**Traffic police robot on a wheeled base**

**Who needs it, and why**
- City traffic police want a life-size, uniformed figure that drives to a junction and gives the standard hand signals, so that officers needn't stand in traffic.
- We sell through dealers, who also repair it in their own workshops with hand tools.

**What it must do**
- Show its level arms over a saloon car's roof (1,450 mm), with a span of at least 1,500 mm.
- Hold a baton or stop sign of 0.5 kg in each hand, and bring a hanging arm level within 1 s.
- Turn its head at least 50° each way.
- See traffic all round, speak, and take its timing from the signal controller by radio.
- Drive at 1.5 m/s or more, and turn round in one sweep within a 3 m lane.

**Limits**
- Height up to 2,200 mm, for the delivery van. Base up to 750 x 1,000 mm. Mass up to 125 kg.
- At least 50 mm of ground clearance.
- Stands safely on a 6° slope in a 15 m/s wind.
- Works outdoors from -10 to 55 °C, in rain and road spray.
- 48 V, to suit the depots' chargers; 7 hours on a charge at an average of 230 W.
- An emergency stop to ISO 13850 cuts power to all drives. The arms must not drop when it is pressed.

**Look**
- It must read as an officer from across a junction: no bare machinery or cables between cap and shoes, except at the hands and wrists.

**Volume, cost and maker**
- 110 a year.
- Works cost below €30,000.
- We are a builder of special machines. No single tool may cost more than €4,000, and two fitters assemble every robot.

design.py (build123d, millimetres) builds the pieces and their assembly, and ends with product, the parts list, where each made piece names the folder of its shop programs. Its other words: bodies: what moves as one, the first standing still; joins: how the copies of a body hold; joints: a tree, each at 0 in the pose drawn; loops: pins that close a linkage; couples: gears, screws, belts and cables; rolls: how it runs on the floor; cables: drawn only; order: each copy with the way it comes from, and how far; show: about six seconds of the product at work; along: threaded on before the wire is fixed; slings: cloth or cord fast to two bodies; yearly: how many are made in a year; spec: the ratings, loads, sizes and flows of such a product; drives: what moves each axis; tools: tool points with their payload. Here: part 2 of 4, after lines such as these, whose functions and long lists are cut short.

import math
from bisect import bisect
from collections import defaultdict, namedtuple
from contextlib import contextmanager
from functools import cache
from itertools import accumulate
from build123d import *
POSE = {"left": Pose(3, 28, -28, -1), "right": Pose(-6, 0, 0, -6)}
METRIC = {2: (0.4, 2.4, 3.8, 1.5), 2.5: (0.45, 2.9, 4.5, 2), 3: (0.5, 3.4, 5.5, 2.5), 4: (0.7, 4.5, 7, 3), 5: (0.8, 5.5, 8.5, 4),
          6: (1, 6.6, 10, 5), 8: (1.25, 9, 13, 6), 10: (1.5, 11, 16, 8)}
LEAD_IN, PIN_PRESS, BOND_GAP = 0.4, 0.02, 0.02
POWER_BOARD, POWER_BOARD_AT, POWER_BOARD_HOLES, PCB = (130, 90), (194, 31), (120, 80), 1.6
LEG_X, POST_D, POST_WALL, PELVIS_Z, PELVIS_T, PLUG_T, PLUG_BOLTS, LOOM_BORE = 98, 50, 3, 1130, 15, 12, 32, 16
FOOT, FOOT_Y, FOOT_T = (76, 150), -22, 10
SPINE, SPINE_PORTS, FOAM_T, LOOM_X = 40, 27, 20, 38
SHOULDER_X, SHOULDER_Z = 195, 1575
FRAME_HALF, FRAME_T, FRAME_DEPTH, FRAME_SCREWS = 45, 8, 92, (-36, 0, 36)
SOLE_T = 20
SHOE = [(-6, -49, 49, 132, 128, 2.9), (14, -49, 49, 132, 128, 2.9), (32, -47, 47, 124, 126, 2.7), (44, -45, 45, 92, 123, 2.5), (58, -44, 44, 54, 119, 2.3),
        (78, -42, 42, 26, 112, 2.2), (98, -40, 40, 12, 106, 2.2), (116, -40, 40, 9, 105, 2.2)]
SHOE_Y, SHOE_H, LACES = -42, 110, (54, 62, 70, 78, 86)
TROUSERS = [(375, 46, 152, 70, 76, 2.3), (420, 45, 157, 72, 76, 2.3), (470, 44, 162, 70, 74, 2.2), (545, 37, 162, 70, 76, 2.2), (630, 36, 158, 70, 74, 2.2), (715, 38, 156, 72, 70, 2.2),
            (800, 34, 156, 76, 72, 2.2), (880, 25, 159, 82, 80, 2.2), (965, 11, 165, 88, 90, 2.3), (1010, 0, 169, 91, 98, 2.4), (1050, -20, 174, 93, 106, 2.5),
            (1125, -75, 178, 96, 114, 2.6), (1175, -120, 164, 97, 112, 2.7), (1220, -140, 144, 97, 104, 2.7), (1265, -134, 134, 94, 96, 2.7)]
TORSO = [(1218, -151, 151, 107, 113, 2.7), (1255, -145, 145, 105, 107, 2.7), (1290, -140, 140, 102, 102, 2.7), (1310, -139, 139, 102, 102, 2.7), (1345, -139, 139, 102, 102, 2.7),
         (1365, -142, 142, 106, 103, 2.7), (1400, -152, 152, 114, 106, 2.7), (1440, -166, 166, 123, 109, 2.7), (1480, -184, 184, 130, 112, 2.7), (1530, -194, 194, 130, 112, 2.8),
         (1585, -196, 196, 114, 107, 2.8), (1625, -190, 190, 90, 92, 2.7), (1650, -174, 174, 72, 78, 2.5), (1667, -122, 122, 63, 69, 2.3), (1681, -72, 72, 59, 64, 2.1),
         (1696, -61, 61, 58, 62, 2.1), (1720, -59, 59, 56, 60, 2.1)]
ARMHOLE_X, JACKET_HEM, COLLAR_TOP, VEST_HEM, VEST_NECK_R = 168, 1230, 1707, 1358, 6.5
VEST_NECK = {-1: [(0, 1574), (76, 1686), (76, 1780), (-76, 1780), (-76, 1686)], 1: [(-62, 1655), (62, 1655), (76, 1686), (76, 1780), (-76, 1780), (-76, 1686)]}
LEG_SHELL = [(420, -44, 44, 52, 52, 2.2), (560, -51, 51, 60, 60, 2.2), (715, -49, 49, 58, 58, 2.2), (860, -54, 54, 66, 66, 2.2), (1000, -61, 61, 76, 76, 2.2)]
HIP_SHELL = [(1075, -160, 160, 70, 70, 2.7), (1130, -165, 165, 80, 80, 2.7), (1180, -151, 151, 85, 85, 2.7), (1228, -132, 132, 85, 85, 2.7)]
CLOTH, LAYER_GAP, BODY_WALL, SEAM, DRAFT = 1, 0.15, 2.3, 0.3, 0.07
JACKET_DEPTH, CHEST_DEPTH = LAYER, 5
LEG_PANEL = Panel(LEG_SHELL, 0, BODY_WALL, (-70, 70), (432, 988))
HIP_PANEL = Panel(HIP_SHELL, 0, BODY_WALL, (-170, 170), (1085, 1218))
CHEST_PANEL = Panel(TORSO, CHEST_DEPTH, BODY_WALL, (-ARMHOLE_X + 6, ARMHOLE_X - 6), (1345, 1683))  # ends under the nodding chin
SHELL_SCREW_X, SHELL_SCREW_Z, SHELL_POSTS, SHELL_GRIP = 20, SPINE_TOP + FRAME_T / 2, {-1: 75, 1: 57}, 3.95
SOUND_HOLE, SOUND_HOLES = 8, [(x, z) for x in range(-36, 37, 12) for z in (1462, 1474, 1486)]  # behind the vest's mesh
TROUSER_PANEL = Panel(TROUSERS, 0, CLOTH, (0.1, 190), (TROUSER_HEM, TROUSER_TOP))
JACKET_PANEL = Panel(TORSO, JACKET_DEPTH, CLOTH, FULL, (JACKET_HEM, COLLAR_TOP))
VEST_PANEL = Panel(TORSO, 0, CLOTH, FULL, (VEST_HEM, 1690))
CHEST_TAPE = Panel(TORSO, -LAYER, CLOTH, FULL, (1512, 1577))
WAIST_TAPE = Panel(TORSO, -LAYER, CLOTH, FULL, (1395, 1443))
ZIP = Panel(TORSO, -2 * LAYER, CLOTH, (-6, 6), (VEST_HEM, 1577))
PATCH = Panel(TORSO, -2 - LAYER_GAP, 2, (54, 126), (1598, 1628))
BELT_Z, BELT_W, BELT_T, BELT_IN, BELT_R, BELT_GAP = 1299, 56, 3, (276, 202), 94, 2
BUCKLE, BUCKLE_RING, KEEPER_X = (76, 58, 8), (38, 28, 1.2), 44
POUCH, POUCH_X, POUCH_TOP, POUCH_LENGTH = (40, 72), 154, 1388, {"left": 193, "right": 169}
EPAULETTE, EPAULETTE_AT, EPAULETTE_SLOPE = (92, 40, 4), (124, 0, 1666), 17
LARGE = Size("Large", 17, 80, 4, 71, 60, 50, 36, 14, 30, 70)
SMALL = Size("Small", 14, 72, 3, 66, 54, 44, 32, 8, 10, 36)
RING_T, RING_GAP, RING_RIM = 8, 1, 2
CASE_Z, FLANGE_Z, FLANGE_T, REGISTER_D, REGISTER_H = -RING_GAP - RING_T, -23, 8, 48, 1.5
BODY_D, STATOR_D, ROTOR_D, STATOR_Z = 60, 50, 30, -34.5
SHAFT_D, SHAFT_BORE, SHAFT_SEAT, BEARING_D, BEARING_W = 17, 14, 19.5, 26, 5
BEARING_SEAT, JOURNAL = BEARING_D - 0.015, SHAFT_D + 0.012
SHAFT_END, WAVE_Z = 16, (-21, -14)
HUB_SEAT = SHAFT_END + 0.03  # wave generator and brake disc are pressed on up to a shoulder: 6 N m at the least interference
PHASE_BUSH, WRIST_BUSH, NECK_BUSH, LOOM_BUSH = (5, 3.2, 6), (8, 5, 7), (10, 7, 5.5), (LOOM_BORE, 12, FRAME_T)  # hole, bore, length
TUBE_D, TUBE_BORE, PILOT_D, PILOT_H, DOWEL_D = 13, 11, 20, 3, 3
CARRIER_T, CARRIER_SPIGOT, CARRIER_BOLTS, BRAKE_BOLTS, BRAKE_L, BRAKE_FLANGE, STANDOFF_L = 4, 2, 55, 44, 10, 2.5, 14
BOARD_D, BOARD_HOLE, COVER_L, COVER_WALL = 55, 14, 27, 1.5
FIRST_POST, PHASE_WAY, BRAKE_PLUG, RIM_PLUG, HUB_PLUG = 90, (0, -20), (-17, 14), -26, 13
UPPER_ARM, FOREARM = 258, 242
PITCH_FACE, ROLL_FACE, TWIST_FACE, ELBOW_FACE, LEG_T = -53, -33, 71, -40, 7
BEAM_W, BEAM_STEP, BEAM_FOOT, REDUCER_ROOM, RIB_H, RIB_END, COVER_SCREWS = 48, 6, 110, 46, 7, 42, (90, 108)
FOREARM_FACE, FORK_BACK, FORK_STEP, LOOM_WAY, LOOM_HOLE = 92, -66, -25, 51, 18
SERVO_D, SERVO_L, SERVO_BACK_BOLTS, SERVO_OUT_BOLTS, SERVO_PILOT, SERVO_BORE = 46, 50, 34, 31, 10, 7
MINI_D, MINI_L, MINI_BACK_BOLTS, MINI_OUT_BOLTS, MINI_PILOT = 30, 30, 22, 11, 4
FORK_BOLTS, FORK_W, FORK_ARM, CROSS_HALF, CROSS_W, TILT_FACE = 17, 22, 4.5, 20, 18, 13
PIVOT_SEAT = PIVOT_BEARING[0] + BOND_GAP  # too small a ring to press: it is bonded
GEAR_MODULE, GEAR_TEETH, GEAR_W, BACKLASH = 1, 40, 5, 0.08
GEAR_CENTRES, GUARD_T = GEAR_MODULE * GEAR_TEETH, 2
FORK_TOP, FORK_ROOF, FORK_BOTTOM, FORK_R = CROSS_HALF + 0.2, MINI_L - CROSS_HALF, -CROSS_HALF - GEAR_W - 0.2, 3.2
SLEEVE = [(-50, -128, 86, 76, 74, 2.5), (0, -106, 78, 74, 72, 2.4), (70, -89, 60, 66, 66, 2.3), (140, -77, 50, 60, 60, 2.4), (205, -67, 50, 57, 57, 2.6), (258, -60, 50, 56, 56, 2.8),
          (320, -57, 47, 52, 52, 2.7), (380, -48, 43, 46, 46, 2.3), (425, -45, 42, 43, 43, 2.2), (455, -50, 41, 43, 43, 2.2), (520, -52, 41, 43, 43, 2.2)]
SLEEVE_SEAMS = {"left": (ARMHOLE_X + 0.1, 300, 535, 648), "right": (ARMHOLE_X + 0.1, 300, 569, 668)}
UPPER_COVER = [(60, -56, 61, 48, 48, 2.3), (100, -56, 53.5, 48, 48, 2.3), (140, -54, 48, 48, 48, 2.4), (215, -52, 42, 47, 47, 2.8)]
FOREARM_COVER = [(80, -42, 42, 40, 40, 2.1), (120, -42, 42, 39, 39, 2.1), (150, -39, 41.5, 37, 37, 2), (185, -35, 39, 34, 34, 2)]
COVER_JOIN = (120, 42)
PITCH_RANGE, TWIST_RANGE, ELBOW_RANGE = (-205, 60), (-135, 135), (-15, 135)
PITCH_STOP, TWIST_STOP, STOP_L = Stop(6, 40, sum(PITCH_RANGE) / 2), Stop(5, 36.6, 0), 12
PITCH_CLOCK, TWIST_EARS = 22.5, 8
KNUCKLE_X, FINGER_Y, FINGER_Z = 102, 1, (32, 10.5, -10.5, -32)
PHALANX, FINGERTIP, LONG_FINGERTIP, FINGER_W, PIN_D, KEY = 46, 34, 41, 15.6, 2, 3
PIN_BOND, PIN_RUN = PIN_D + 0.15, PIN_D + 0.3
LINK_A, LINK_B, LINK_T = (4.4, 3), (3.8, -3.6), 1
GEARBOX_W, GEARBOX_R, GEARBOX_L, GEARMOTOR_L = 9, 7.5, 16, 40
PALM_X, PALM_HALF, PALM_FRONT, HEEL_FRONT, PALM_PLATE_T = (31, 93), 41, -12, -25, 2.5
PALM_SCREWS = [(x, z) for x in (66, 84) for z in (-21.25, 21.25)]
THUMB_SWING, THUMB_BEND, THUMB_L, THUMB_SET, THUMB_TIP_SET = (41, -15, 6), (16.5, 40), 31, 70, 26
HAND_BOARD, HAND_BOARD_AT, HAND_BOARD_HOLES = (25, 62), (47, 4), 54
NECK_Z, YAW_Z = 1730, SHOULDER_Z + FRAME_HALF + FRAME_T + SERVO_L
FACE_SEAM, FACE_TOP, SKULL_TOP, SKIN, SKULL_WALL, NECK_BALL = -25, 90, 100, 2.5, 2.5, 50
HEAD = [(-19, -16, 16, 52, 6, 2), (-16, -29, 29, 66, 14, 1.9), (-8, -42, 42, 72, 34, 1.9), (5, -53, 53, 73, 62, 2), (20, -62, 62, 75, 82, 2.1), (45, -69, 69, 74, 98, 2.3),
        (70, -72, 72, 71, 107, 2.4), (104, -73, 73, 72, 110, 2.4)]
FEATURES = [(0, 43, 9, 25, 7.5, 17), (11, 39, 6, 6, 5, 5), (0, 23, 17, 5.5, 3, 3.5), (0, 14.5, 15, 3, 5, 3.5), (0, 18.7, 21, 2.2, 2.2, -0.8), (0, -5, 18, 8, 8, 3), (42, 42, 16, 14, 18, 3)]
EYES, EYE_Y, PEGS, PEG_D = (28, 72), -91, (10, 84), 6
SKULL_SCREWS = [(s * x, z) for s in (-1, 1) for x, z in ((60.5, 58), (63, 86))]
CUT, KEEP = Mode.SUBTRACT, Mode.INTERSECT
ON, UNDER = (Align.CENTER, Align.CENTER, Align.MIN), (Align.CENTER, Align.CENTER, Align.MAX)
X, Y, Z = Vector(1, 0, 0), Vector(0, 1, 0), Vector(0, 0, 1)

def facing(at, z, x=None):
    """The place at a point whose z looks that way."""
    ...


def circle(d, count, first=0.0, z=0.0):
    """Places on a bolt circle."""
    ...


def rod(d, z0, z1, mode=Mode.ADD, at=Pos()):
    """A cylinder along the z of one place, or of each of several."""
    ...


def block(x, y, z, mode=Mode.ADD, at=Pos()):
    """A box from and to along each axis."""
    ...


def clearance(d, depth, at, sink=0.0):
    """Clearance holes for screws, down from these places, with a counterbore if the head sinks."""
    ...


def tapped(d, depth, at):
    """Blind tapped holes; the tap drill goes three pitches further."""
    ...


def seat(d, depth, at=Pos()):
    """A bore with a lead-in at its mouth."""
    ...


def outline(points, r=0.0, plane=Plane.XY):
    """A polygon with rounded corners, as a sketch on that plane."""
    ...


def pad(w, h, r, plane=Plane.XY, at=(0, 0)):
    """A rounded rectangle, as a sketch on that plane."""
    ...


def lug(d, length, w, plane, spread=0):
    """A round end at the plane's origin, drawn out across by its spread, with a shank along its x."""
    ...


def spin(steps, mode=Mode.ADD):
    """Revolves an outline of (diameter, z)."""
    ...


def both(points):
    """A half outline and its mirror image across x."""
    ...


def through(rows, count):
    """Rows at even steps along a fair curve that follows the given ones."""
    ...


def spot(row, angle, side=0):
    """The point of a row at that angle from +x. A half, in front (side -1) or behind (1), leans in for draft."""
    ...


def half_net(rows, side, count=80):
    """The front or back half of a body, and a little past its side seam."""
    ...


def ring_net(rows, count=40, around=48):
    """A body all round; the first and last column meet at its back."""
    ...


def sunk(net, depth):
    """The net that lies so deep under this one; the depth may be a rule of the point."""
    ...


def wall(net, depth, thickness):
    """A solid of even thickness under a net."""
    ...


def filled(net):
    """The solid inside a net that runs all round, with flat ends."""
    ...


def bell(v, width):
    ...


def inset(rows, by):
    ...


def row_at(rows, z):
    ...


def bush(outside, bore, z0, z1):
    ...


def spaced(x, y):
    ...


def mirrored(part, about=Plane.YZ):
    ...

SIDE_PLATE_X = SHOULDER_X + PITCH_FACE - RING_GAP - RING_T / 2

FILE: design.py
def module_ring(size, at):
    """Bore and sunk screws of the ring that holds a module; at is the module's own place."""
    face = at * Pos(0, 0, -RING_GAP)
    rod(size.spigot, 0, -RING_T, CUT, face)
    clearance(size.bolt, RING_T, [face * p for p in circle(size.bolts, 8, 22.5)], size.bolt + 0.4)


def output_pad(size, at):
    """Pilot bore, dowel hole and screw holes of the leg that lies on a module's output."""
    face = at * Rot(180, 0, 0)
    seat(PILOT_D, LEG_T, face)
    rod(DOWEL_D + 0.02, 0, -LEG_T, CUT, face * Pos(size.output_bolts / 2, 0))
    clearance(size.bolt, LEG_T, [face * p for p in circle(size.output_bolts, 6, 30)])


def stop_place(stop, s=1):
    """Of a stop pin in a module's ring; its foot rests on the reducer's flange."""
    return Rot(0, 0, s * stop.angle) * Pos(stop.radius, 0, CASE_Z)


def make_shoulder_side_plate():
    """It serves left and right, so the stop pin has two holes."""
    with BuildPart() as plate:
        block((-FRAME_DEPTH / 2, FRAME_DEPTH / 2), (-FRAME_HALF, FRAME_HALF), (CASE_Z, -RING_GAP))
        module_ring(LARGE, Rot(0, 0, PITCH_CLOCK))
        rod(PITCH_STOP.d - PIN_PRESS, 0, RING_T, CUT, [stop_place(PITCH_STOP, s) for s in (-1, 1)])
        tapped(4, 10, [facing((x, s * FRAME_HALF, -RING_GAP - RING_T / 2), Y * s) for x in FRAME_SCREWS[::2] for s in (-1, 1)])
    return plate.part


def make_shoulder_cross_plate():
    """Bottom and top of the shoulder frame: one takes the spine, the other the neck's actuator."""
    with BuildPart() as plate:
        extrude(pad(2 * SIDE_PLATE_X + RING_T + 2, FRAME_DEPTH, 4), FRAME_T)
        top = Pos(0, 0, FRAME_T)
        clearance(4, FRAME_T, [top * Pos(s * SIDE_PLATE_X, y) for s in (-1, 1) for y in FRAME_SCREWS[::2]])
        clearance(6, FRAME_T, [top * p for p in spaced(SPINE_PORTS, SPINE_PORTS)])
        clearance(3, FRAME_T, [top * p for p in circle(SERVO_BACK_BOLTS, 4)])
        rod(PILOT_D + 0.2, 0, FRAME_T, CUT)
        rod(LOOM_BORE, 0, FRAME_T, CUT, [Pos(x, 0) for x in (-LOOM_X, LOOM_X)] + [Pos(0, 32)])
        tapped(4, 10, [facing((x * SHELL_SCREW_X, s * FRAME_DEPTH / 2, FRAME_T / 2), Y * s) for x in (-1, 1) for s in (-1, 1)])
        for s in (-1, 1):
            extrude(pad(56, 44, 12, at=(s * 86, 0)), FRAME_T, mode=CUT)
    return plate.part


def panel_net(panel, side):
    net = half_net(panel.rows, side, 130 if panel.rows is TROUSERS else 90 if panel.rows is TORSO else 30)
    if panel.rows is TROUSERS:  # pressed crease, and the folds above the hem
        return sunk(net, lambda p: -3 * bell(p.X - LEG_X, 9) * bell(p.Z - 750, 380) - 3 * bell(p.Z - 450, 60) * math.sin(p.Z / 9 + p.X / 25))
    return net


def formed(panel, side):
    """The front (side -1) or back (1) half of a shell or garment, trimmed square."""
    with BuildPart() as half:
        add(wall(panel_net(panel, side), panel.depth, panel.wall))
        block(panel.x, (side * (0.1 if panel.wall == CLOTH else SEAM), side * 200), panel.z, KEEP)
    return half.part


def make_leg_shell():
    return formed(LEG_PANEL, -1)


def make_hip_shell():
    return formed(HIP_PANEL, -1)


def chest_holes(side):
    """Diameter, x and z of the holes for the screws and, in front, for the loudspeaker."""
    return [(5, s * SHELL_SCREW_X, SHELL_SCREW_Z) for s in (-1, 1)] + [(SOUND_HOLE, *p) for p in SOUND_HOLES if side < 0]


def trunk_shell(side):
    with BuildPart() as half:
        add(formed(CHEST_PANEL, side))
        for d, x, z in chest_holes(side):
            rod(d, 80, 140, CUT, facing((x, 0, z), Y * side))
    return half.part


def make_chest_shell():
    return trunk_shell(-1)


def make_back_shell():
    return trunk_shell(1)


# Foam formers: rows, height of the middle, depth of the rim under the rows
FORMERS = {"Shin former": (LEG_SHELL, 480, BODY_WALL), "Thigh former": (LEG_SHELL, 940, BODY_WALL), "Hip former": (HIP_SHELL, 1195, BODY_WALL),
           "Waistband former": (TROUSERS, 1242, CLOTH + 2), "Waist former": (TORSO, 1328, JACKET_DEPTH + CLOTH), "Chest former": (TORSO, 1385, CHEST_DEPTH + BODY_WALL + 1),
           "Breast former": (TORSO, 1508, CHEST_DEPTH + BODY_WALL)}


def former(name):
    rows, z, depth = FORMERS[name]
    row = inset([row_at(rows, z)], depth)[0]
    row = (0, -row[2], *row[2:])
    with BuildPart() as foam:
        with BuildSketch():
            with BuildLine():
                for side in (-1, 1):
                    Spline([spot(row, math.pi * ((side < 0) + k / 24), side) for k in range(25)])
            make_face()
            if rows is LEG_SHELL:
                Circle(POST_D / 2, mode=CUT)
            else:
                Rectangle(220 if name == "Breast former" else 400, 400, mode=KEEP)
                Rectangle(SPINE, SPINE, mode=CUT)
                with Locations((-44, 0), (44, 0)):
                    Circle(16, mode=CUT)
            if name == "Chest former":
                with Locations((0, -62)):
                    Circle(25, mode=CUT)
        extrude(amount=FOAM_T / 2, both=True)
    return foam.part


def make_shin_former():
    return former("Shin former")


def make_thigh_former():
    return former("Thigh former")


def make_hip_former():
    return former("Hip former")


def make_waistband_former():
    return former("Waistband former")


def make_waist_former():
    return former("Waist former")


def make_chest_former():
    return former("Chest former")


def make_breast_former():
    return former("Breast former")


def make_loudspeaker():
    with BuildPart() as speaker:
        spin([(0, -30), (50, -30), (50, 0), (66, 0), (66, 4), (58, 4), (22, -10), (0, -7)])
    return speaker.part


# ======== Uniform ========

def make_sole():
    with BuildPart() as sole:
        with BuildSketch():
            with BuildLine():
                Spline([spot((0, *inset(SHOE, -3)[0][1:]), math.pi * k / 24) + Y * SHOE_Y for k in range(48)], periodic=True)
            make_face()
            with Locations((0, FOOT_Y)):
                RectangleRounded(FOOT[0] + 2, FOOT[1] + 2, 21, mode=CUT)
        extrude(amount=SOLE_T)
    return sole.part


def make_shoe():
    net = sunk([[p + Y * SHOE_Y for p in line] for line in ring_net(SHOE, 50, 80)], lambda p: -1.2 * bell(p.Y + 122, 7))
    with BuildPart() as shoe:
        add(wall(net, 0, 2.4))
        block((-60, 60), (-200, 100), (0, SHOE_H), KEEP)
        for z in LACES:
            rod(4.5, -13, 13, at=facing((0, SHOE_Y - row_at(SHOE, z)[3] + 0.5, z), X))
    return shoe.part


@cache
def make_left_trouser_front():
    return formed(TROUSER_PANEL, -1)


@cache
def make_left_trouser_back():
    return formed(TROUSER_PANEL, 1)


def make_right_trouser_front():
    return mirrored(make_left_trouser_front())


def make_right_trouser_back():
    return mirrored(make_left_trouser_back())


def make_jacket_front():
    return formed(JACKET_PANEL, -1)


def make_jacket_back():
    return formed(JACKET_PANEL, 1)


def vest_neck(side):
    return outline(VEST_NECK[side], VEST_NECK_R, Plane.XZ)


def vest(side):
    with BuildPart() as half:
        add(formed(VEST_PANEL, side))
        extrude(vest_neck(side), 200, both=True, mode=CUT)
    return half.part


def make_vest_front():
    return vest(-1)


def make_vest_back():
    return vest(1)


def make_front_chest_tape():
    return formed(CHEST_TAPE, -1)


def make_back_chest_tape():
    return formed(CHEST_TAPE, 1)


def make_front_waist_tape():
    return formed(WAIST_TAPE, -1)


def make_back_waist_tape():
    return formed(WAIST_TAPE, 1)


def make_zip_flap():
    return formed(ZIP, -1)


def make_left_chest_patch():
    return formed(PATCH, -1)


def make_right_chest_patch():
    return mirrored(make_left_chest_patch())


def make_press_stud():
    with BuildPart() as stud:
        spin([(0, 0), (13, 0), (13, 1.5), (9, 3), (0, 3.4)])
    return stud.part


def make_epaulette():
    w, h, t = EPAULETTE
    with BuildPart() as strap:
        extrude(outline([(-w / 2, 0), (14 - w / 2, -h / 2), (w / 2, -h / 2), (w / 2, h / 2), (14 - w / 2, h / 2)], 3), t)
    return strap.part


def make_shoulder_lamp():
    with BuildPart() as lamp:
        Box(78, 38, 28, align=ON)
        fillet(lamp.edges().filter_by(Axis.Z), 7)
        chamfer(lamp.edges().group_by(Axis.Z)[-1], 4)
    return lamp.part


def make_shoulder_lamp_lens():
    with BuildPart() as lens:
        extrude(pad(36, 26, 5, Plane.XZ.offset(19), (19, 11)), 14)
        chamfer(lens.edges().group_by(Axis.Y)[0], 3)
    return lens.part


def make_belt():
    with BuildPart() as belt:
        extrude(pad(*(v + 2 * BELT_T for v in BELT_IN), BELT_R + BELT_T), BELT_W)
        extrude(pad(*BELT_IN, BELT_R), BELT_W, mode=CUT)
        block((-BELT_GAP / 2, BELT_GAP / 2), (-BELT_IN[1], 0), (0, BELT_W), CUT)
    return belt.part


def make_buckle():
    w, h, t = BUCKLE
    with BuildPart() as buckle:
        extrude(pad(w, h, 4), t)
        rod(BUCKLE_RING[0], t - BUCKLE_RING[2], t, CUT)
        rod(BUCKLE_RING[1], t - BUCKLE_RING[2], t)
    return buckle.part


def make_belt_keeper():
    with BuildPart() as keeper:
        extrude(pad(11, BELT_W + 4, 2), 4)
    return keeper.part


def pouch(side):
    """Holster with a flap that arches over the radio; x points away from the hip."""
    (w, depth), length, reach = POUCH, POUCH_LENGTH[side], POUCH_X - BELT_IN[0] / 2 - BELT_T
    mouth, belt = -74, BELT_Z - POUCH_TOP
    with BuildPart() as holster:
        extrude(pad(w, depth, 9, Plane.XY.offset(mouth), (w / 2, 0)), -length - mouth)
        fillet(holster.edges().group_by(Axis.Z)[0], 6)
        extrude(pad(w + 3, 130, 19, Plane.XZ, (w / 2 + 1.5, -65)), depth / 2 - 10, both=True)
        extrude(pad(w - 5, 140, 16, Plane.XZ, (w / 2, -73)), depth / 2 - 10, both=True, mode=CUT)
        extrude(pad(w - 5, depth - 5, 6, Plane.XY.offset(mouth), (w / 2, 0)), 4 - length - mouth, mode=CUT)
        block((-reach, 1), (-6, 6), (belt + 4, belt + BELT_W - 4))
    return holster.part


def make_left_pouch():
    return pouch("left")


def make_right_pouch():
    return pouch("right")


def make_pouch_insert():
    """The dark case that shows under the flap."""
    play = 0.6  # on the side away from the hip
    w, depth, middle = POUCH[0] - 5 - play, POUCH[1] - 5, (POUCH[0] - play) / 2
    with BuildPart() as case:
        extrude(pad(w, depth, 6, Plane.XY.offset(-3), (middle, 0)), -70)
        extrude(pad(w, 140, 16, Plane.XZ, (middle, -73)), depth, both=True, mode=KEEP)
        extrude(pad(w - 4, depth - 4, 4, Plane.XY.offset(-22), (middle, 0)), -70, mode=CUT)
    return case.part


ALONG_ARM = Plane((0, 0, 0), Z, X)


def arm_point(p):
    """Rows along an arm count height across and depth from the front."""
    return Vector(p.Z, p.Y, p.X)


@cache
def sleeve_net(side):
    """One sleeve in the pose of its arm, drawn as a left one."""
    pose, lines = POSE[side], []
    net = [[arm_point(p) for p in line[::-1]] for line in ring_net(SLEEVE, 100, 64)]
    folds = lambda p: 2.6 * bell(p.X - 70, 75) * bell(p.Z + 45, 48) * math.sin(p.X / 16 + p.Z / 9) + 1.5 * bell(p.X - 290, 50) * (1 + math.sin(p.X / 7 + p.Z / 22))
    patch = lambda p: 2.5 * bell(((p.X - 85) / 42) ** 2, 1) * bell(((p.Z - 34) / 22) ** 2, 1) * (p.Y < 0)
    for line in sunk(net, lambda p: -folds(p) - patch(p)):
        s = sum(p.X for p in line) / len(line)
        bend = pose.elbow * (0.5 + 0.5 * math.sin(math.pi * max(-0.5, min(0.5, (s - UPPER_ARM) / 150))))
        lines.append([((p - X * UPPER_ARM).rotate(Axis.Z, -bend) + X * UPPER_ARM).rotate(Axis.Y, -pose.lift) + Vector(SHOULDER_X, 0, SHOULDER_Z) for p in line])
    return lines


@cache
def sleeve_wall(side):
    return wall(sleeve_net(side), 0, CLOTH)


def sleeve(side, k):
    """Shoulder (0), elbow (1) or cuff (2) length of a sleeve."""
    a, b = SLEEVE_SEAMS[side][k:k + 2]
    with BuildPart() as length:
        add(sleeve_wall(side))
        block((a + 0.1, b - 0.1), (-300, 300), (1300, 1800), KEEP)
        if side == "right":
            mirror(about=Plane.YZ, mode=Mode.REPLACE)
    return length.part


def make_left_shoulder_sleeve():
    return sleeve("left", 0)


def make_left_elbow_sleeve():
    return sleeve("left", 1)


def make_left_cuff():
    return sleeve("left", 2)


def make_right_shoulder_sleeve():
    return sleeve("right", 0)


def make_right_elbow_sleeve():
    return sleeve("right", 1)


def make_right_cuff():
    return sleeve("right", 2)


# ======== Joint modules ========

def back(size):
    """z of the housing's rear face."""
    return STATOR_Z - size.stack - 5.5


BRAKE_Z = -CARRIER_T
BOARD_Z = BRAKE_Z - BRAKE_FLANGE - STANDOFF_L
BEARING_Z = FLANGE_Z - FLANGE_T


def housing_outline(size):
    front, register, rear = FLANGE_Z + REGISTER_H, REGISTER_D - 0.02, back(size)
    return [(22, front), (register - 0.8, front), (register, front - 0.4), (register, FLANGE_Z), (size.flange - 1, FLANGE_Z), (size.flange, FLANGE_Z - 0.5),
            (size.flange, BEARING_Z + 0.5), (size.flange - 1, BEARING_Z), (BODY_D, BEARING_Z), (BODY_D, rear + 0.4), (BODY_D - 0.8, rear),
            (STATOR_D + 0.8, rear), (STATOR_D, rear + 0.4), (STATOR_D, STATOR_Z), (STATOR_D - 3, STATOR_Z), (STATOR_D - 3, BEARING_Z),
            (BEARING_D + 0.8, BEARING_Z), (BEARING_SEAT, BEARING_Z + 0.4), (BEARING_SEAT, BEARING_Z + BEARING_W), (22, BEARING_Z + BEARING_W)]


def housing(size):
    with BuildPart() as part:
        spin(housing_outline(size))
        rod(size.bolt, FLANGE_Z, BEARING_Z, CUT, circle(size.bolts, 8, 22.5))
        rod(2.5, FLANGE_Z, BEARING_Z, CUT, circle(size.bolts, 2))
        tapped(2.5, 7.5, [p * Rot(180, 0, 0) for p in circle(CARRIER_BOLTS, 3, 60, back(size))])
    return part.part


def shaft_steps(size):
    """z of the front end, the two ends of each journal, and the rear end."""
    return WAVE_Z[1], WAVE_Z[0], BEARING_Z, back(size) + CARRIER_SPIGOT + 0.1, back(size) + BRAKE_Z - 1, back(size) + BRAKE_Z - BRAKE_L - 2.5


def shaft_outline(size, stock=0.0):
    """Seats and journals may keep stock for the grinder."""
    (front, wave, collar, shoulder, disc, rear), seat, journal, lead = shaft_steps(size), HUB_SEAT + 2 * stock, JOURNAL + 2 * stock, 0.3 + stock
    return [(SHAFT_BORE, front), (seat - 2 * lead, front), (seat, front - lead), (seat, wave), (journal, wave), (journal, collar),
            (SHAFT_SEAT - 0.64, collar), (SHAFT_SEAT - 0.04, collar - 0.3), (SHAFT_SEAT - 0.04, shoulder), (journal, shoulder), (journal, disc),
            (seat, disc), (seat, rear + lead), (seat - 2 * lead, rear), (SHAFT_BORE, rear)]


def tube_outline(size):
    """The cable tube turns with the output: its head is the pilot of the next link, its tail carries the output's encoder ring."""
    head, tail = PILOT_D - 0.02, back(size) + BRAKE_Z - BRAKE_L - 5
    return [(TUBE_BORE + 2, PILOT_H), (head - 0.8, PILOT_H), (head, PILOT_H - 0.4), (head, 0), (TUBE_D - 0.04, 0), (TUBE_D - 0.04, tail + 0.3), (TUBE_D - 0.64, tail),
            (TUBE_BORE, tail), (TUBE_BORE, PILOT_H - 1)]


CARRIER = [(BEARING_D + 0.8, CARRIER_SPIGOT), (STATOR_D - 0.82, CARRIER_SPIGOT), (STATOR_D - 0.02, CARRIER_SPIGOT - 0.4), (STATOR_D - 0.02, 0), (BODY_D, 0), (BODY_D, -CARRIER_T),
           (22, -CARRIER_T), (22, CARRIER_SPIGOT - BEARING_W), (BEARING_SEAT, CARRIER_SPIGOT - BEARING_W), (BEARING_SEAT, CARRIER_SPIGOT - 0.4)]


def revolved(steps):
    with BuildPart() as part:
        spin(steps)
    return part.part


def reducer_case(size):
    """Circular spline and outer ring of the crossed-roller bearing."""
    run, spigot = size.output + 0.1, size.spigot - 0.03
    with BuildPart() as case:
        spin([(run, -RING_GAP), (spigot - 1, -RING_GAP), (spigot, -RING_GAP - 0.5), (spigot, CASE_Z), (size.flange, CASE_Z), (size.flange, FLANGE_Z), (REGISTER_D, FLANGE_Z),
              (REGISTER_D, FLANGE_Z + 1.8), (run - 6, FLANGE_Z + 1.8), (run - 6, -11.05), (run, -11.05), (run, -8.05), (run + 4, -8.05), (run + 4, -3.95), (run, -3.95)])
        clearance(size.bolt, CASE_Z - FLANGE_Z, circle(size.bolts, 8, 22.5, CASE_Z))
        clearance(2.5, CASE_Z - FLANGE_Z, circle(size.bolts, 2, z=CASE_Z), 3)
    return case.part


def flexspline(size):
    """With the output flange, which is the bearing's inner ring."""
    d = size.output
    with BuildPart() as cup:
        spin([(TUBE_D, 0), (d, 0), (d, -4), (d + 4, -4), (d + 4, -8), (d, -8), (d, -11), (d - 6, -11), (d - 6, -21), (d - 8, -21), (d - 8, -12), (TUBE_D, -12)])
        rod(size.bolt, 0, -10.5, CUT, circle(size.output_bolts, 6, 30))
        rod(DOWEL_D + BOND_GAP, 0, -5, CUT, Pos(size.output_bolts / 2, 0))
    return cup.part


def stator(size):
    front, rear = STATOR_Z, STATOR_Z - size.stack
    return revolved([(33, front + 2.5), (46, front + 2.5), (46, front), (STATOR_D - 0.05, front), (STATOR_D - 0.05, rear), (46, rear), (46, rear - 2.5), (33, rear - 2.5),
                     (33, rear), (ROTOR_D + 0.8, rear), (ROTOR_D + 0.8, front), (33, front)])


def make_large_housing():
    return housing(LARGE)


def make_small_housing():
    return housing(SMALL)


def make_large_motor_shaft():
    return revolved(shaft_outline(LARGE))


def make_small_motor_shaft():
    return revolved(shaft_outline(SMALL))


def make_large_cable_tube():
    return revolved(tube_outline(LARGE))


def make_small_cable_tube():
    return revolved(tube_outline(SMALL))


def make_large_reducer_case():
    return reducer_case(LARGE)


def make_small_reducer_case():
    return reducer_case(SMALL)


def make_large_flexspline():
    return flexspline(LARGE)


def make_small_flexspline():
    return flexspline(SMALL)


def make_large_wave_generator():
    return bush(LARGE.output - 8.2, SHAFT_END, *WAVE_Z)


def make_small_wave_generator():
    return bush(SMALL.output - 8.2, SHAFT_END, *WAVE_Z)


def make_large_stator():
    return stator(LARGE)


def make_small_stator():
    return stator(SMALL)


def make_large_rotor():
    return bush(ROTOR_D, SHAFT_SEAT, STATOR_Z - LARGE.stack, STATOR_Z)


def make_small_rotor():
    return bush(ROTOR_D, SHAFT_SEAT, STATOR_Z - SMALL.stack, STATOR_Z)


# The pieces behind the housing serve both sizes; their z = 0 is the housing's rear face, but the driver board's is its own face.

def make_bearing_carrier():
    with BuildPart() as carrier:
        spin(CARRIER)
        clearance(2.5, CARRIER_T, circle(CARRIER_BOLTS, 3, 60))
        rod(2.5, CARRIER_SPIGOT, -CARRIER_T, CUT, circle(BRAKE_BOLTS, 3, FIRST_POST))
        rod(PHASE_BUSH[0], CARRIER_SPIGOT, -CARRIER_T, CUT, Pos(PHASE_WAY))  # way of the phase leads
    return carrier.part


def make_brake():
    with BuildPart() as brake:
        spin([(20.4, BRAKE_Z), (50, BRAKE_Z), (50, BRAKE_Z - BRAKE_FLANGE), (36, BRAKE_Z - BRAKE_FLANGE), (36, BRAKE_Z - BRAKE_L), (20.4, BRAKE_Z - BRAKE_L),
              (20.4, BRAKE_Z - 4.2), (33, BRAKE_Z - 4.2), (33, BRAKE_Z - 1.8), (20.4, BRAKE_Z - 1.8)])
        clearance(2.5, BRAKE_FLANGE, circle(BRAKE_BOLTS, 3, FIRST_POST, BRAKE_Z))
        block((-3, 3), (-26, -18), (BRAKE_Z, BRAKE_Z - BRAKE_FLANGE), CUT)
    return brake.part


def make_brake_disc():
    return revolved([(SHAFT_END, BRAKE_Z - 1), (20, BRAKE_Z - 1), (20, BRAKE_Z - 2), (32, BRAKE_Z - 2), (32, BRAKE_Z - 4), (20, BRAKE_Z - 4), (20, BRAKE_Z - 9), (SHAFT_END, BRAKE_Z - 9)])


def make_motor_encoder_ring():
    z, bore = BRAKE_Z - BRAKE_L, HUB_SEAT + 0.04
    return revolved([(bore, z - 0.5), (35, z - 0.5), (35, z - 4.8), (28, z - 4.8), (28, z - 2.5), (bore, z - 2.5)])


def make_output_encoder_ring():
    return bush(21, TUBE_D, BRAKE_Z - BRAKE_L - 4.8, BRAKE_Z - BRAKE_L - 2.9)


def make_driver_board():
    with BuildPart() as board:
        rod(BOARD_D, 0, PCB)
        rod(BOARD_HOLE, 0, PCB, CUT)
        rod(2.7, 0, PCB, CUT, circle(BRAKE_BOLTS, 3, -FIRST_POST))
    return board.part


def make_module_cover():
    end = BRAKE_Z - COVER_L
    with BuildPart() as cover:
        rod(BODY_D, BRAKE_Z, end)
        fillet(cover.edges().group_by(Axis.Z)[0], 1.5)
        rod(BODY_D - 2 * COVER_WALL, BRAKE_Z, end + COVER_WALL, CUT)
        rod(5.4, BOARD_Z - PCB, end + 1, at=circle(BRAKE_BOLTS, 3, FIRST_POST))
        rod(7.6, end + 4.5, end + 1, at=circle(BRAKE_BOLTS, 3, FIRST_POST))
        clearance(2.5, 12, [p * Rot(180, 0, 0) for p in circle(BRAKE_BOLTS, 3, FIRST_POST, end)], 2.8)
        block((-3, 4), (-3, 3), (BRAKE_Z, BRAKE_Z - 3.2), CUT, circle(CARRIER_BOLTS, 3, 60))
        rod(16, end, end + COVER_WALL, CUT)
        block((-BODY_D / 2, RIM_PLUG + 4), (-9, 9), (end, BOARD_Z), CUT)  # way of the loom's plug
    return cover.part


# ======== Arm ========

PITCH_AT = facing((PITCH_FACE, 0, 0), X, Y)
ROLL_AT = facing((0, ROLL_FACE, 0), -Y, X)
TWIST_AT = facing((TWIST_FACE, 0, 0), -X, Y)
ELBOW_AT = facing((0, 0, ELBOW_FACE), -Z, X)
BEAM_UNDER = ELBOW_FACE + RING_GAP


def make_shoulder_yoke():
    with BuildPart() as yoke:
        extrude(lug(LARGE.output, -ROLL_FACE - RING_GAP, LARGE.output, Plane((PITCH_FACE, 0, 0), -Y, X)), LEG_T)
        extrude(lug(LARGE.flange + 2 * RING_RIM, -PITCH_FACE, LARGE.output, Plane((0, ROLL_FACE + RING_GAP, 0), -X, Y)), RING_T)
        output_pad(LARGE, PITCH_AT)
        module_ring(LARGE, ROLL_AT)
    return yoke.part


def make_shoulder_bracket():
    with BuildPart() as bracket:
        extrude(lug(LARGE.output, TWIST_FACE, SMALL.output, Plane((0, ROLL_FACE, 0), X, -Y)), LEG_T)
        extrude(lug(SMALL.output, LEG_T - ROLL_FACE, SMALL.output, Plane((TWIST_FACE, 0, 0), -Y, -X)), LEG_T)
        output_pad(LARGE, ROLL_AT)
        output_pad(SMALL, TWIST_AT)
        rod(LOOM_HOLE, 0, LEG_T, CUT, ROLL_AT * Pos(LOOM_WAY - 3, 0))
    return bracket.part


def make_upper_arm():
    """A ribbed beam under the twist module, from its ring to the elbow's. It serves left and right, so the stop pin has two holes."""
    start, ring, inside = TWIST_FACE + RING_GAP, SMALL.flange + 2 * RING_RIM, BEAM_UNDER + RING_T
    with BuildPart() as arm:
        extrude(lug(ring, UPPER_ARM - start, BEAM_W, Plane((UPPER_ARM, 0, BEAM_UNDER), -X, Z)), RING_T)
        extrude(lug(ring, BEAM_STEP - BEAM_UNDER, BEAM_W, Plane((start, 0, 0), -Z, X), TWIST_EARS), RING_T)
        block((start, start + BEAM_FOOT), (-BEAM_W / 2, BEAM_W / 2), (BEAM_UNDER - BEAM_STEP, BEAM_UNDER))
        block((start + RING_T, start + REDUCER_ROOM), (-BEAM_W / 2, BEAM_W / 2), (inside - BEAM_STEP, inside), CUT)
        for s in (-1, 1):
            block((start + REDUCER_ROOM, UPPER_ARM - RIB_END), (s * (BEAM_W / 2 - 4), s * BEAM_W / 2), (inside, inside + RIB_H))
        module_ring(SMALL, TWIST_AT)
        rod(TWIST_STOP.d - PIN_PRESS, 0, RING_T, CUT, [TWIST_AT * p * stop_place(TWIST_STOP) for p in circle(0, 2)])
        module_ring(SMALL, Pos(UPPER_ARM, 0) * ELBOW_AT)
        rod(3, BEAM_UNDER - BEAM_STEP, inside, CUT, [Pos(x, 0) for x in COVER_SCREWS])
    return arm.part


def servo_pad(at, thickness):
    """Pilot bore and screw holes of the leg that a small actuator's back lies on."""
    seat(PILOT_D, thickness, at)
    clearance(3, thickness, [at * p for p in circle(SERVO_BACK_BOLTS, 4)])


def make_forearm_link():
    with BuildPart() as link:
        extrude(lug(SMALL.output, FOREARM_FACE, 36, Plane((0, 0, ELBOW_FACE), X, -Z)), LEG_T)
        extrude(lug(SERVO_D, LEG_T - ELBOW_FACE, 36, Plane((FOREARM_FACE, 0, 0), -Z, -X)), LEG_T)
        output_pad(SMALL, ELBOW_AT)
        rod(LOOM_HOLE, 0, LEG_T, CUT, ELBOW_AT * Pos(LOOM_WAY, 0))
        servo_pad(facing((FOREARM_FACE, 0, 0), X, Z), LEG_T)
    return link.part


def cover_wall(rows):
    return wall([[arm_point(p) for p in line[::-1]] for line in ring_net(rows, 20)], 0, 1.8)


def elbow_relief(at, way):
    """Wedges that let the covers pass each other when the elbow folds."""
    slope = math.tan(math.radians(ELBOW_RANGE[1] / 2))
    for s in (-1, 1):
        extrude(outline([(at, 0), (at + way * 70 * slope, s * 70), (at, s * 70)]), 80, both=True, mode=CUT)


COVER_JOINS = [Pos(COVER_JOIN[0], s * COVER_JOIN[1]) for s in (-1, 1)]

def upper_arm_cover(s):
    """The under half (-1) is screwed to the beam, the top half (1) to the under one."""
    with BuildPart() as cover:
        add(cover_wall(UPPER_COVER))
        block((TWIST_FACE + 3, UPPER_ARM - 52), (-60, 60), (0, s * 70), KEEP)
        elbow_relief(UPPER_ARM - 6, -1)
        block((-4.5, 4.5), (-5, 5), (0, 3 if s > 0 else -10), at=COVER_JOINS)
        if s > 0:
            clearance(3, 40, [p * Pos(0, 0, 40) for p in COVER_JOINS], 37)
        else:
            rod(2.3, 0, -10, CUT, COVER_JOINS)
            for x in COVER_SCREWS:
                rod(11, BEAM_UNDER - BEAM_STEP, row_at(UPPER_COVER, x)[1] + 1, at=Pos(x, 0))
                clearance(3, 30, facing((x, 0, BEAM_UNDER - BEAM_STEP - 25), -Z), 21)
    return cover.part


def make_upper_arm_top_cover():
    return upper_arm_cover(1)


def make_upper_arm_under_cover():
    return upper_arm_cover(-1)


def forearm_cover(s):
    """Each half is screwed to the twist actuator; they keep each other from turning."""
    screw_x = FOREARM_FACE + SERVO_L / 2
    with BuildPart() as cover:
        add(cover_wall(FOREARM_COVER))
        block((FOREARM_FACE + 4, FOREARM + FORK_BACK - 2), (-60, 60), (s * SEAM / 2, s * 70), KEEP)
        rod(11, SERVO_D / 2, row_at(FOREARM_COVER, screw_x)[2] - 1, at=facing((screw_x, 0, 0), Z * s))
        clearance(3, 30, facing((screw_x, 0, s * (SERVO_D / 2 + 25)), Z * s), 21)
    return cover.part


def make_forearm_top_cover():
    return forearm_cover(1)


def make_forearm_under_cover():
    return forearm_cover(-1)


def actuator_case(d, length, output):
    with BuildPart() as case:
        spin([(output + 0.1, -2), (d - 1, -2), (d, -2.5), (d, 0.5 - length), (d - 1, -length), (0, -length), (0, -10.05),
              (output + 3.1, -10.05), (output + 3.1, -5.95), (output + 0.1, -5.95)])
    return case.part


def actuator_output(d, pilot):
    return revolved([(0, 1.5), (pilot, 1.5), (pilot, 0), (d, 0), (d, -6), (d + 3, -6), (d + 3, -10), (0, -10)])


SERVO_HOLES = [p * Rot(180, 0, 0) for p in circle(SERVO_BACK_BOLTS, 4, z=-SERVO_L)] + [facing((s * SERVO_D / 2, 0, -SERVO_L / 2), X * s) for s in (-1, 1)]
MINI_HOLES = [p * Rot(180, 0, 0) for p in circle(MINI_BACK_BOLTS, 4, 45, -MINI_L)] + [facing((s * MINI_D / 2, 0, -TILT_FACE), X * s) for s in (-1, 1)]


def make_servo_case():
    with BuildPart() as case:
        add(actuator_case(SERVO_D, SERVO_L, 38))
        rod(PILOT_D - 0.04, -SERVO_L, -SERVO_L - 1.5)
        rod(3, 0, -7, CUT, SERVO_HOLES)
        rod(SERVO_BORE, 0, -SERVO_L - 2, CUT)
    return case.part


def make_servo_output():
    with BuildPart() as output:
        add(actuator_output(38, SERVO_PILOT - 0.04))
        rod(3, 0, -8, CUT, circle(SERVO_OUT_BOLTS, 4, 45))
        rod(SERVO_BORE, 2, -10, CUT)
    return output.part


def make_wrist_actuator_case():
    with BuildPart() as case:
        add(actuator_case(MINI_D, MINI_L, 18))
        rod(2, 0, -5, CUT, MINI_HOLES)
    return case.part


def make_wrist_actuator_output():
    with BuildPart() as output:
        add(actuator_output(18, MINI_PILOT - 0.03))
        rod(2, 0, -6, CUT, circle(MINI_OUT_BOLTS, 4, 45))
    return output.part


TUBE_L = FOREARM + FORK_BACK - FOREARM_FACE - SERVO_L
FOREARM_TUBE = [(SERVO_PILOT, TUBE_L), (23, TUBE_L), (24, TUBE_L - 0.5), (24, 5), (39, 5), (39, 0), (SERVO_PILOT + 0.8, 0), (SERVO_PILOT, 0.4)]


def make_forearm_tube():
    with BuildPart() as tube:
        spin(FOREARM_TUBE)
        clearance(3, 5, circle(SERVO_OUT_BOLTS, 4, 45, 5))
        tapped(3, 7, circle(FORK_BOLTS, 4, 45, TUBE_L))
    return tube.part


BEND_AT = facing((-GEAR_CENTRES, 0, -CROSS_HALF), -Z, X)
TILT_AT = facing((0, TILT_FACE, 0), Y, X)
GUARD_AT = Pos(-GEAR_CENTRES / 2, 0, FORK_BOTTOM - FORK_ARM)


def fork_gap():
    """The room between the prongs; two corners are relieved for the cutter."""
    wall, recess = FORK_BACK + 7, FORK_BACK + 4.5
    with BuildSketch(Plane.XZ) as gap:
        Polygon((recess, FORK_BOTTOM), (20, FORK_BOTTOM), (20, FORK_TOP), (FORK_STEP, FORK_TOP), (FORK_STEP, FORK_ROOF), (wall, FORK_ROOF), (wall, -11), (recess, -16), align=None)
        fillet(gap.vertices().filter_by(lambda v: (v.X, round(v.Y, 1)) in ((FORK_STEP, FORK_TOP), (recess, -16))), FORK_R)
        with Locations((wall + FORK_R, FORK_ROOF), (recess + 2.2, FORK_BOTTOM + 2.2)):
            Circle(FORK_R)
    return gap.sketch


def make_wrist_fork():
    top, bottom, roof = FORK_TOP + FORK_ARM, FORK_BOTTOM - FORK_ARM, FORK_ROOF
    with BuildPart() as fork:
        extrude(lug(FORK_W, -FORK_BACK, FORK_W, Plane((0, 0, bottom), -X, Z)), top - bottom)
        extrude(fork_gap(), FORK_W, both=True, mode=CUT)
        rod(PIVOT_SEAT, bottom, top, CUT)
        clearance(2, top - roof, [Pos(-GEAR_CENTRES, 0, top) * p for p in circle(MINI_BACK_BOLTS, 4, 45)], top - roof - 6)
        clearance(3, 7, [facing((FORK_BACK, 0, 0), -X, Z) * p for p in circle(FORK_BOLTS, 4, 45)])
        rod(WRIST_BUSH[0], 0, WRIST_BUSH[2], CUT, facing((FORK_BACK, 0, 0), X))
        rod(2, 0, FORK_ARM, CUT, GUARD_AT)
    return fork.part


def make_gear_guard():
    """Fills the two nips of the wrist's gears"""
    with BuildPart() as guard:
        extrude(pad(16, 40, 3, Plane.XY.offset(-GUARD_T)), GUARD_T + FORK_ARM + GEAR_W)
        block((-10, 10), (-FORK_W / 2 - 0.25, FORK_W / 2 + 0.25), (0, 20), CUT)
        rod(GEAR_CENTRES + 4 * GEAR_MODULE, FORK_ARM - 0.6, 20, CUT, circle(GEAR_CENTRES, 2))
        clearance(2, GUARD_T, Pos())
    return guard.part


def make_wrist_cross():
    """Holds the tilt actuator, and turns in the fork on two pins."""
    with BuildPart() as cross:
        extrude(outline(both([(10, -CROSS_HALF), (18, -9), (18, 9), (10, CROSS_HALF)]), plane=Plane.XZ), CROSS_W / 2, both=True)
        rod(MINI_D + 0.04, -CROSS_W, CROSS_W, CUT, facing((0, 0, 0), Y))
        rod(METRIC[2][1], -20, 20, CUT, facing((0, 0, 0), X))
        rod(MINI_PILOT - PIN_PRESS, -CROSS_HALF, CROSS_HALF, CUT)
        rod(2, -CROSS_HALF, -10, CUT, circle(MINI_OUT_BOLTS, 4, 45))
    return cross.part


def make_wrist_gear():
    """Involute spur gear, 20 degrees; one sits on the actuator, one on the cross."""
    pitch, pressure = GEAR_CENTRES / 2, math.radians(20)
    base, root, tip = pitch * math.cos(pressure), pitch - 1.25 * GEAR_MODULE, pitch + GEAR_MODULE
    involute = lambda a: math.tan(a) - a
    half = lambda r: (math.pi * GEAR_MODULE / 2 - BACKLASH) / (2 * pitch) + involute(pressure) - involute(math.acos(min(base / r, 1)))
    point = lambda r, k, s: Vector(r, 0).rotate(Axis.Z, 360 * (k + 0.5) / GEAR_TEETH + s * math.degrees(half(r)))
    with BuildPart() as gear:
        with BuildSketch():
            with BuildLine():
                for k in range(GEAR_TEETH):
                    ThreePointArc(*(point(r, k, -1) for r in (root, pitch, tip)))
                    Line(point(tip, k, -1), point(tip, k, 1))
                    ThreePointArc(*(point(r, k, 1) for r in (tip, pitch, root)))
                    Line(point(root, k, 1), point(root, k + 1, -1))
            make_face()
        extrude(amount=GEAR_W)
        rod(MINI_PILOT, 0, GEAR_W, CUT)
        clearance(2, GEAR_W, circle(MINI_OUT_BOLTS, 4, 45, GEAR_W), 2.3)
    return gear.part


# ======== Hand ========
# A finger's joints turn about its own z; it closes toward -y.

LANE = (GEARBOX_W / 2, GEARBOX_W / 2 + 1.7)
FORK_GAP = (-GEARBOX_W / 2 - 0.3, LANE[1])
DRIVE_SCREW_X = -12
SWING_AT = facing(THUMB_SWING, X, Z)
THUMB_AT = facing((THUMB_SWING[0] + THUMB_BEND[0], THUMB_SWING[1], THUMB_SWING[2] + THUMB_BEND[1]), -Y, Z)


def gearmotor_room(at, play):
    half = GEARBOX_W / 2 + play
    block((-GEARBOX_L - play, 9), (-GEARBOX_R - play, GEARBOX_R + play), (-half, half), CUT, at)
    block((-GEARMOTOR_L - 1, 0), (-6 - play, 6 + play), (-half, half), CUT, at)


def make_finger_gearmotor():
    half = GEARBOX_W / 2
    with BuildPart() as case:
        extrude(lug(2 * GEARBOX_R, GEARBOX_L, 2 * GEARBOX_R, Plane((0, 0, -half), -X, Z)), GEARBOX_W)
        rod(12, GEARBOX_L, GEARMOTOR_L, at=facing((0, 0, 0), -X))
        block((-50, 10), (-10, 10), (-half, half), KEEP)
        spin([(0, -half), (6.5, -half), (6.5, -1.25), (11.1, -1.25), (11.1, 1.25), (6.5, 1.25), (6.5, half), (0, half)], CUT)
        rod(PIN_D + BOND_GAP, half - 2.5, half, CUT, Pos(LINK_A))
        rod(2, 0, -4.5, CUT, facing((DRIVE_SCREW_X, GEARBOX_R, 0), Y))
    return case.part


def make_finger_worm_wheel():
    half = GEARBOX_W / 2
    with BuildPart() as wheel:
        spin([(0, -half), (6.4, -half), (6.4, -1.2), (11, -1.2), (11, 1.2), (6.4, 1.2), (6.4, half), (0, half)])
        Box(KEY, KEY, GEARBOX_W, mode=CUT)
    return wheel.part


def make_knuckle_key():
    with BuildPart() as key:
        Box(KEY, KEY, FINGER_W)
    return key.part


def phalanx(length, tip_angle):
    """Two cheeks at each end; the coupling link runs in a lane between them."""
    with BuildPart() as bone:
        with BuildSketch():
            Circle(8)
            with Locations((length, 0)):
                Circle(7.6)
            Polygon((0, -8), (length, -7.6), (length, 7.6), (0, 8), align=None)
        extrude(amount=FINGER_W / 2, both=True)
        fillet(bone.edges().filter_by(Plane.XY), 1.2)
        block((-9, 8.2), (-9, 9), FORK_GAP, CUT)
        block((length - 8, length + 9), (-9, 9), FORK_GAP, CUT)
        Box(KEY, KEY, FINGER_W, mode=CUT)
        rod(PIN_BOND, -8, 8, CUT, Pos(length, 0))
        if tip_angle:
            rod(PIN_BOND, -8, 8, CUT, Pos(length, 0) * Rot(0, 0, -tip_angle) * Pos(LINK_B))
        else:
            block((0, length), (-6.4, 6.4), (LANE[0] - 0.2, LANE[1]), CUT)
            rod(PIN_RUN, 0, 8, CUT, [Pos(LINK_A), Pos(length, 0) * Pos(LINK_B)])
            extrude(pad(9, 4, 1.9, Plane.XZ.offset(6), (length * 0.6, 0)), 3, mode=CUT)
    return bone.part


def make_finger_phalanx():
    return phalanx(PHALANX, 0)


def make_thumb_phalanx():
    return phalanx(THUMB_L, THUMB_TIP_SET)


def fingertip(length):
    with BuildPart() as tip:
        extrude(outline([(8.2, -6.5), (length, -4.5), (length, 4.5), (8.2, 6.8)]), 7, both=True)
        fillet(tip.edges().filter_by(lambda e: e.center().X > 10), 4)
        extrude(lug(15, 9, 15, Plane.XY), GEARBOX_W / 2, both=True)
        rod(PIN_RUN, -8, 8, CUT)
        rod(PIN_BOND, -8, 8, CUT, Pos(LINK_B))
    return tip.part


def make_fingertip():
    return fingertip(FINGERTIP)


def make_long_fingertip():
    return fingertip(LONG_FINGERTIP)


LINK_L = math.dist(LINK_A, (PHALANX + LINK_B[0], LINK_B[1]))


def make_coupling_link():
    with BuildPart() as link:
        with BuildSketch():
            with Locations((0, 0), (LINK_L, 0)):
                Circle(2.1)
            with Locations((LINK_L / 2, 0)):
                Rectangle(LINK_L, 2.4)
            with Locations((0, 0), (LINK_L, 0)):
                Circle(PIN_D / 2 + 0.1, mode=CUT)
        extrude(amount=LINK_T)
    return link.part


def make_left_thumb_base():
    """Swings on the palm's drive, and holds the drive that bends the thumb."""
    x, y, z = THUMB_SWING
    with BuildPart() as base:
        extrude(lug(16, THUMB_BEND[1] - 8.6, 16, Plane((x - FINGER_W / 2, y, z), Z, X)), THUMB_BEND[0] + 17.5)
        with BuildSketch(Plane.XZ):
            with BuildLine():
                Polyline((x - 8, z + 12), (x - 8, z - 9), (x + 28, z - 9), (x + 28, z + 32), (x + 2, z + 32))
                RadiusArc((x + 2, z + 32), (x - 8, z + 12), -40)
            make_face()
        extrude(amount=30, mode=KEEP)
        block((-9, 8.2), (-9, 9), (FORK_GAP[0], -FORK_GAP[0]), CUT, SWING_AT)
        block((-KEY / 2, KEY / 2), (-KEY / 2, KEY / 2), (-FINGER_W / 2, FINGER_W / 2), CUT, SWING_AT)
        gearmotor_room(THUMB_AT, 0.1)
        rod(4, 0, 10, CUT, facing((x + THUMB_BEND[0], y, z + 2), Y))
    return base.part


def make_right_thumb_base():
    return mirrored(make_left_thumb_base())


PALM_OUTLINE = [(PALM_X[0], -27), (PALM_X[0] + 16, -PALM_HALF), (PALM_X[1], -PALM_HALF), (PALM_X[1], PALM_HALF), (PALM_X[0] + 16, PALM_HALF), (PALM_X[0], 27)]
BACK_OF_HAND = facing((0, TILT_FACE + PALM_PLATE_T, 0), Y, X)


def on_hand(x, z, lift=0.0):
    return BACK_OF_HAND * Pos(x, -z, lift)


HAND_BOARD_PLACE = facing((HAND_BOARD_AT[0], HAND_BOARD_AT[1], 0), Y, X)


def make_left_palm():
    x, y, z = THUMB_SWING
    with BuildPart() as palm:
        extrude(outline(PALM_OUTLINE, 6, Plane.XZ.offset(-TILT_FACE)), TILT_FACE - HEEL_FRONT)
        extrude(outline([(20, 20), (20, HEEL_FRONT), (56, HEEL_FRONT), (74, PALM_FRONT), (PALM_X[1] - 3, PALM_FRONT), (PALM_X[1] + 1, PALM_FRONT + 4), (PALM_X[1] + 1, 20)]), 50, both=True, mode=KEEP)
        block((20, x + 28), (-30, y + 8.6), (z - 8.8, 50), CUT)
        gearmotor_room(SWING_AT, 0.1)
        for finger in FINGER_Z:
            gearmotor_room(Pos(KNUCKLE_X, FINGER_Y, finger), 0.1)
            clearance(2, 10, on_hand(KNUCKLE_X + DRIVE_SCREW_X, finger))
        extrude(pad(HAND_BOARD[0] + 2, HAND_BOARD[1] + 2, 4, Plane(HAND_BOARD_PLACE).offset(-4)), 20, mode=CUT)
        block((55, 63), (FINGER_Y - 3, FINGER_Y + 6), (-35, 35), CUT)  # way of the motors' leads
        block((x - 3, x + 3), (y, 2), (-32, -24), CUT)
        block((x + 8, x + 19), (y, 2), (z - 2, z + 6), CUT)
        block((PALM_X[0] - 1, 36), (6, TILT_FACE), (-4, 4), CUT)
        screws = [HAND_BOARD_PLACE * Pos(5, s * HAND_BOARD_HOLES / 2) for s in (-1, 1)]
        rod(5.5, 0, -5, at=screws)
        rod(1.7, 0, -7, CUT, screws)
        rod(2.3, 0, -13, CUT, [on_hand(*p) for p in PALM_SCREWS])
    return palm.part


def make_right_palm():
    return mirrored(make_left_palm())


def make_palm_plate():
    with BuildPart() as plate:
        with BuildSketch():
            add(outline(PALM_OUTLINE, 6))
            add(lug(20, PALM_X[0] + 2, 16, Plane.XY))
        extrude(amount=-PALM_PLATE_T)
        rod(MINI_PILOT + 0.1, 0, -PALM_PLATE_T, CUT)
        clearance(2, PALM_PLATE_T, circle(MINI_OUT_BOLTS, 4, 45) + [Pos(KNUCKLE_X + DRIVE_SCREW_X, z) for z in FINGER_Z])
        clearance(3, PALM_PLATE_T, [Pos(p) for p in PALM_SCREWS])
    return plate.part


def make_hand_back():
    with BuildPart() as shell:
        extrude(outline(PALM_OUTLINE, 6), 5)
        fillet(shell.edges().group_by(Axis.Z)[-1], 4)
        rod(5, 0, 2.6, CUT, [Pos(KNUCKLE_X + DRIVE_SCREW_X, z) for z in FINGER_Z])
        extrude(pad(22, 46, 6, at=(48, 0)), 3.2, mode=CUT)
        clearance(3, 5, [Pos(x, z, 5) for x, z in PALM_SCREWS], 2.6)
    return shell.part


def make_hand_board():
    with BuildPart() as board:
        extrude(pad(*HAND_BOARD, 3), PCB)
        rod(2.4, 0, PCB, CUT, [Pos(5, s * HAND_BOARD_HOLES / 2) for s in (-1, 1)])
    return board.part


# ======== Neck and head ========

NOD_AT = facing((SERVO_L / 2, 0, 0), X, Z)


def make_neck_bracket():
    drop = NECK_Z - YAW_Z
    with BuildPart() as bracket:
        extrude(lug(42, SERVO_L / 2 + LEG_T, 30, Plane((0, 0, -drop), -X, Z)), LEG_T)
        extrude(lug(SERVO_D, drop, 30, Plane((-SERVO_L / 2, 0, 0), -Z, -X)), LEG_T)
        servo_pad(facing((-SERVO_L / 2, 0, 0), X, Z), LEG_T)
        seat(SERVO_PILOT, LEG_T, facing((0, 0, -drop), -Z))
        clearance(3, LEG_T, circle(SERVO_OUT_BOLTS, 4, 45, LEG_T - drop))
    return bracket.part


@cache
def head_body(depth):
    """The head's solid so deep under the skin; the outermost has nose, lips and chin."""
    rows = [(z + depth * (z < 0) + depth / 2 * (z == 5), x0 + depth, x1 - depth, front - depth, max(rear - depth, 6), n) for z, x0, x1, front, rear, n in HEAD]
    turn = lambda t: math.pi * (1.5 + t - (0 if depth else 0.6 * math.sin(math.pi * t) / math.pi))
    around = 48 if depth else 110
    net = [[spot(row, turn(2 * (k % around) / around - 1)) + Y * FACE_SEAM for k in range(around + 1)] for row in through(rows, 40 if depth else 110)]
    if not depth:
        rise = lambda p: sum(h * bell(p.X - s * x, w) * bell(p.Z - z, up if p.Z > z else down) for x, z, w, up, down, h in FEATURES for s in ((-1, 1) if x else (1,)))
        net = [[p - Y * rise(p) * (1 - bell(min(p.Y - FACE_SEAM, 0), 25)) for p in line] for line in net]
    return filled(net)


EYE_PLACES = [facing((s * EYES[0], EYE_Y, EYES[1]), -Y) for s in (-1, 1)]
PEG_PLACES = [facing((s * PEGS[0], EYE_Y, PEGS[1]), -Y) for s in (-1, 1)]  # the skin is stretched over two pegs
EYE_HOLE, EYE_BOSS = 24, 16
SKULL_LUGS = [facing((x, FACE_SEAM, z), Y, X * (x / abs(x))) for x, z in SKULL_SCREWS]


def make_face_skin():
    with BuildPart() as face:
        add(head_body(0))
        add(head_body(SKIN), mode=CUT)
        block((-90, 90), (-130, FACE_SEAM), (-30, FACE_TOP), KEEP)
        Sphere(NECK_BALL, mode=CUT)
        rod(EYE_HOLE, -20, 20, CUT, EYE_PLACES)
        rod(PEG_D - 0.2, -20, 20, CUT, PEG_PLACES)
    return face.part


def brow(grow, z0, z1, mode=Mode.ADD):
    """An upright band round the forehead, so much outside it."""
    with BuildSketch(Plane.XY.offset(z0)) as band:
        with BuildLine():
            row = (0, *inset(HEAD, -grow)[-1][1:])
            half = Spline([spot(row, math.pi * (1 + k / 16)) + Y * FACE_SEAM for k in range(17)])
            Line(half @ 0, half @ 1)
        make_face()
    extrude(band.sketch, z1 - z0, dir=Z, mode=mode)
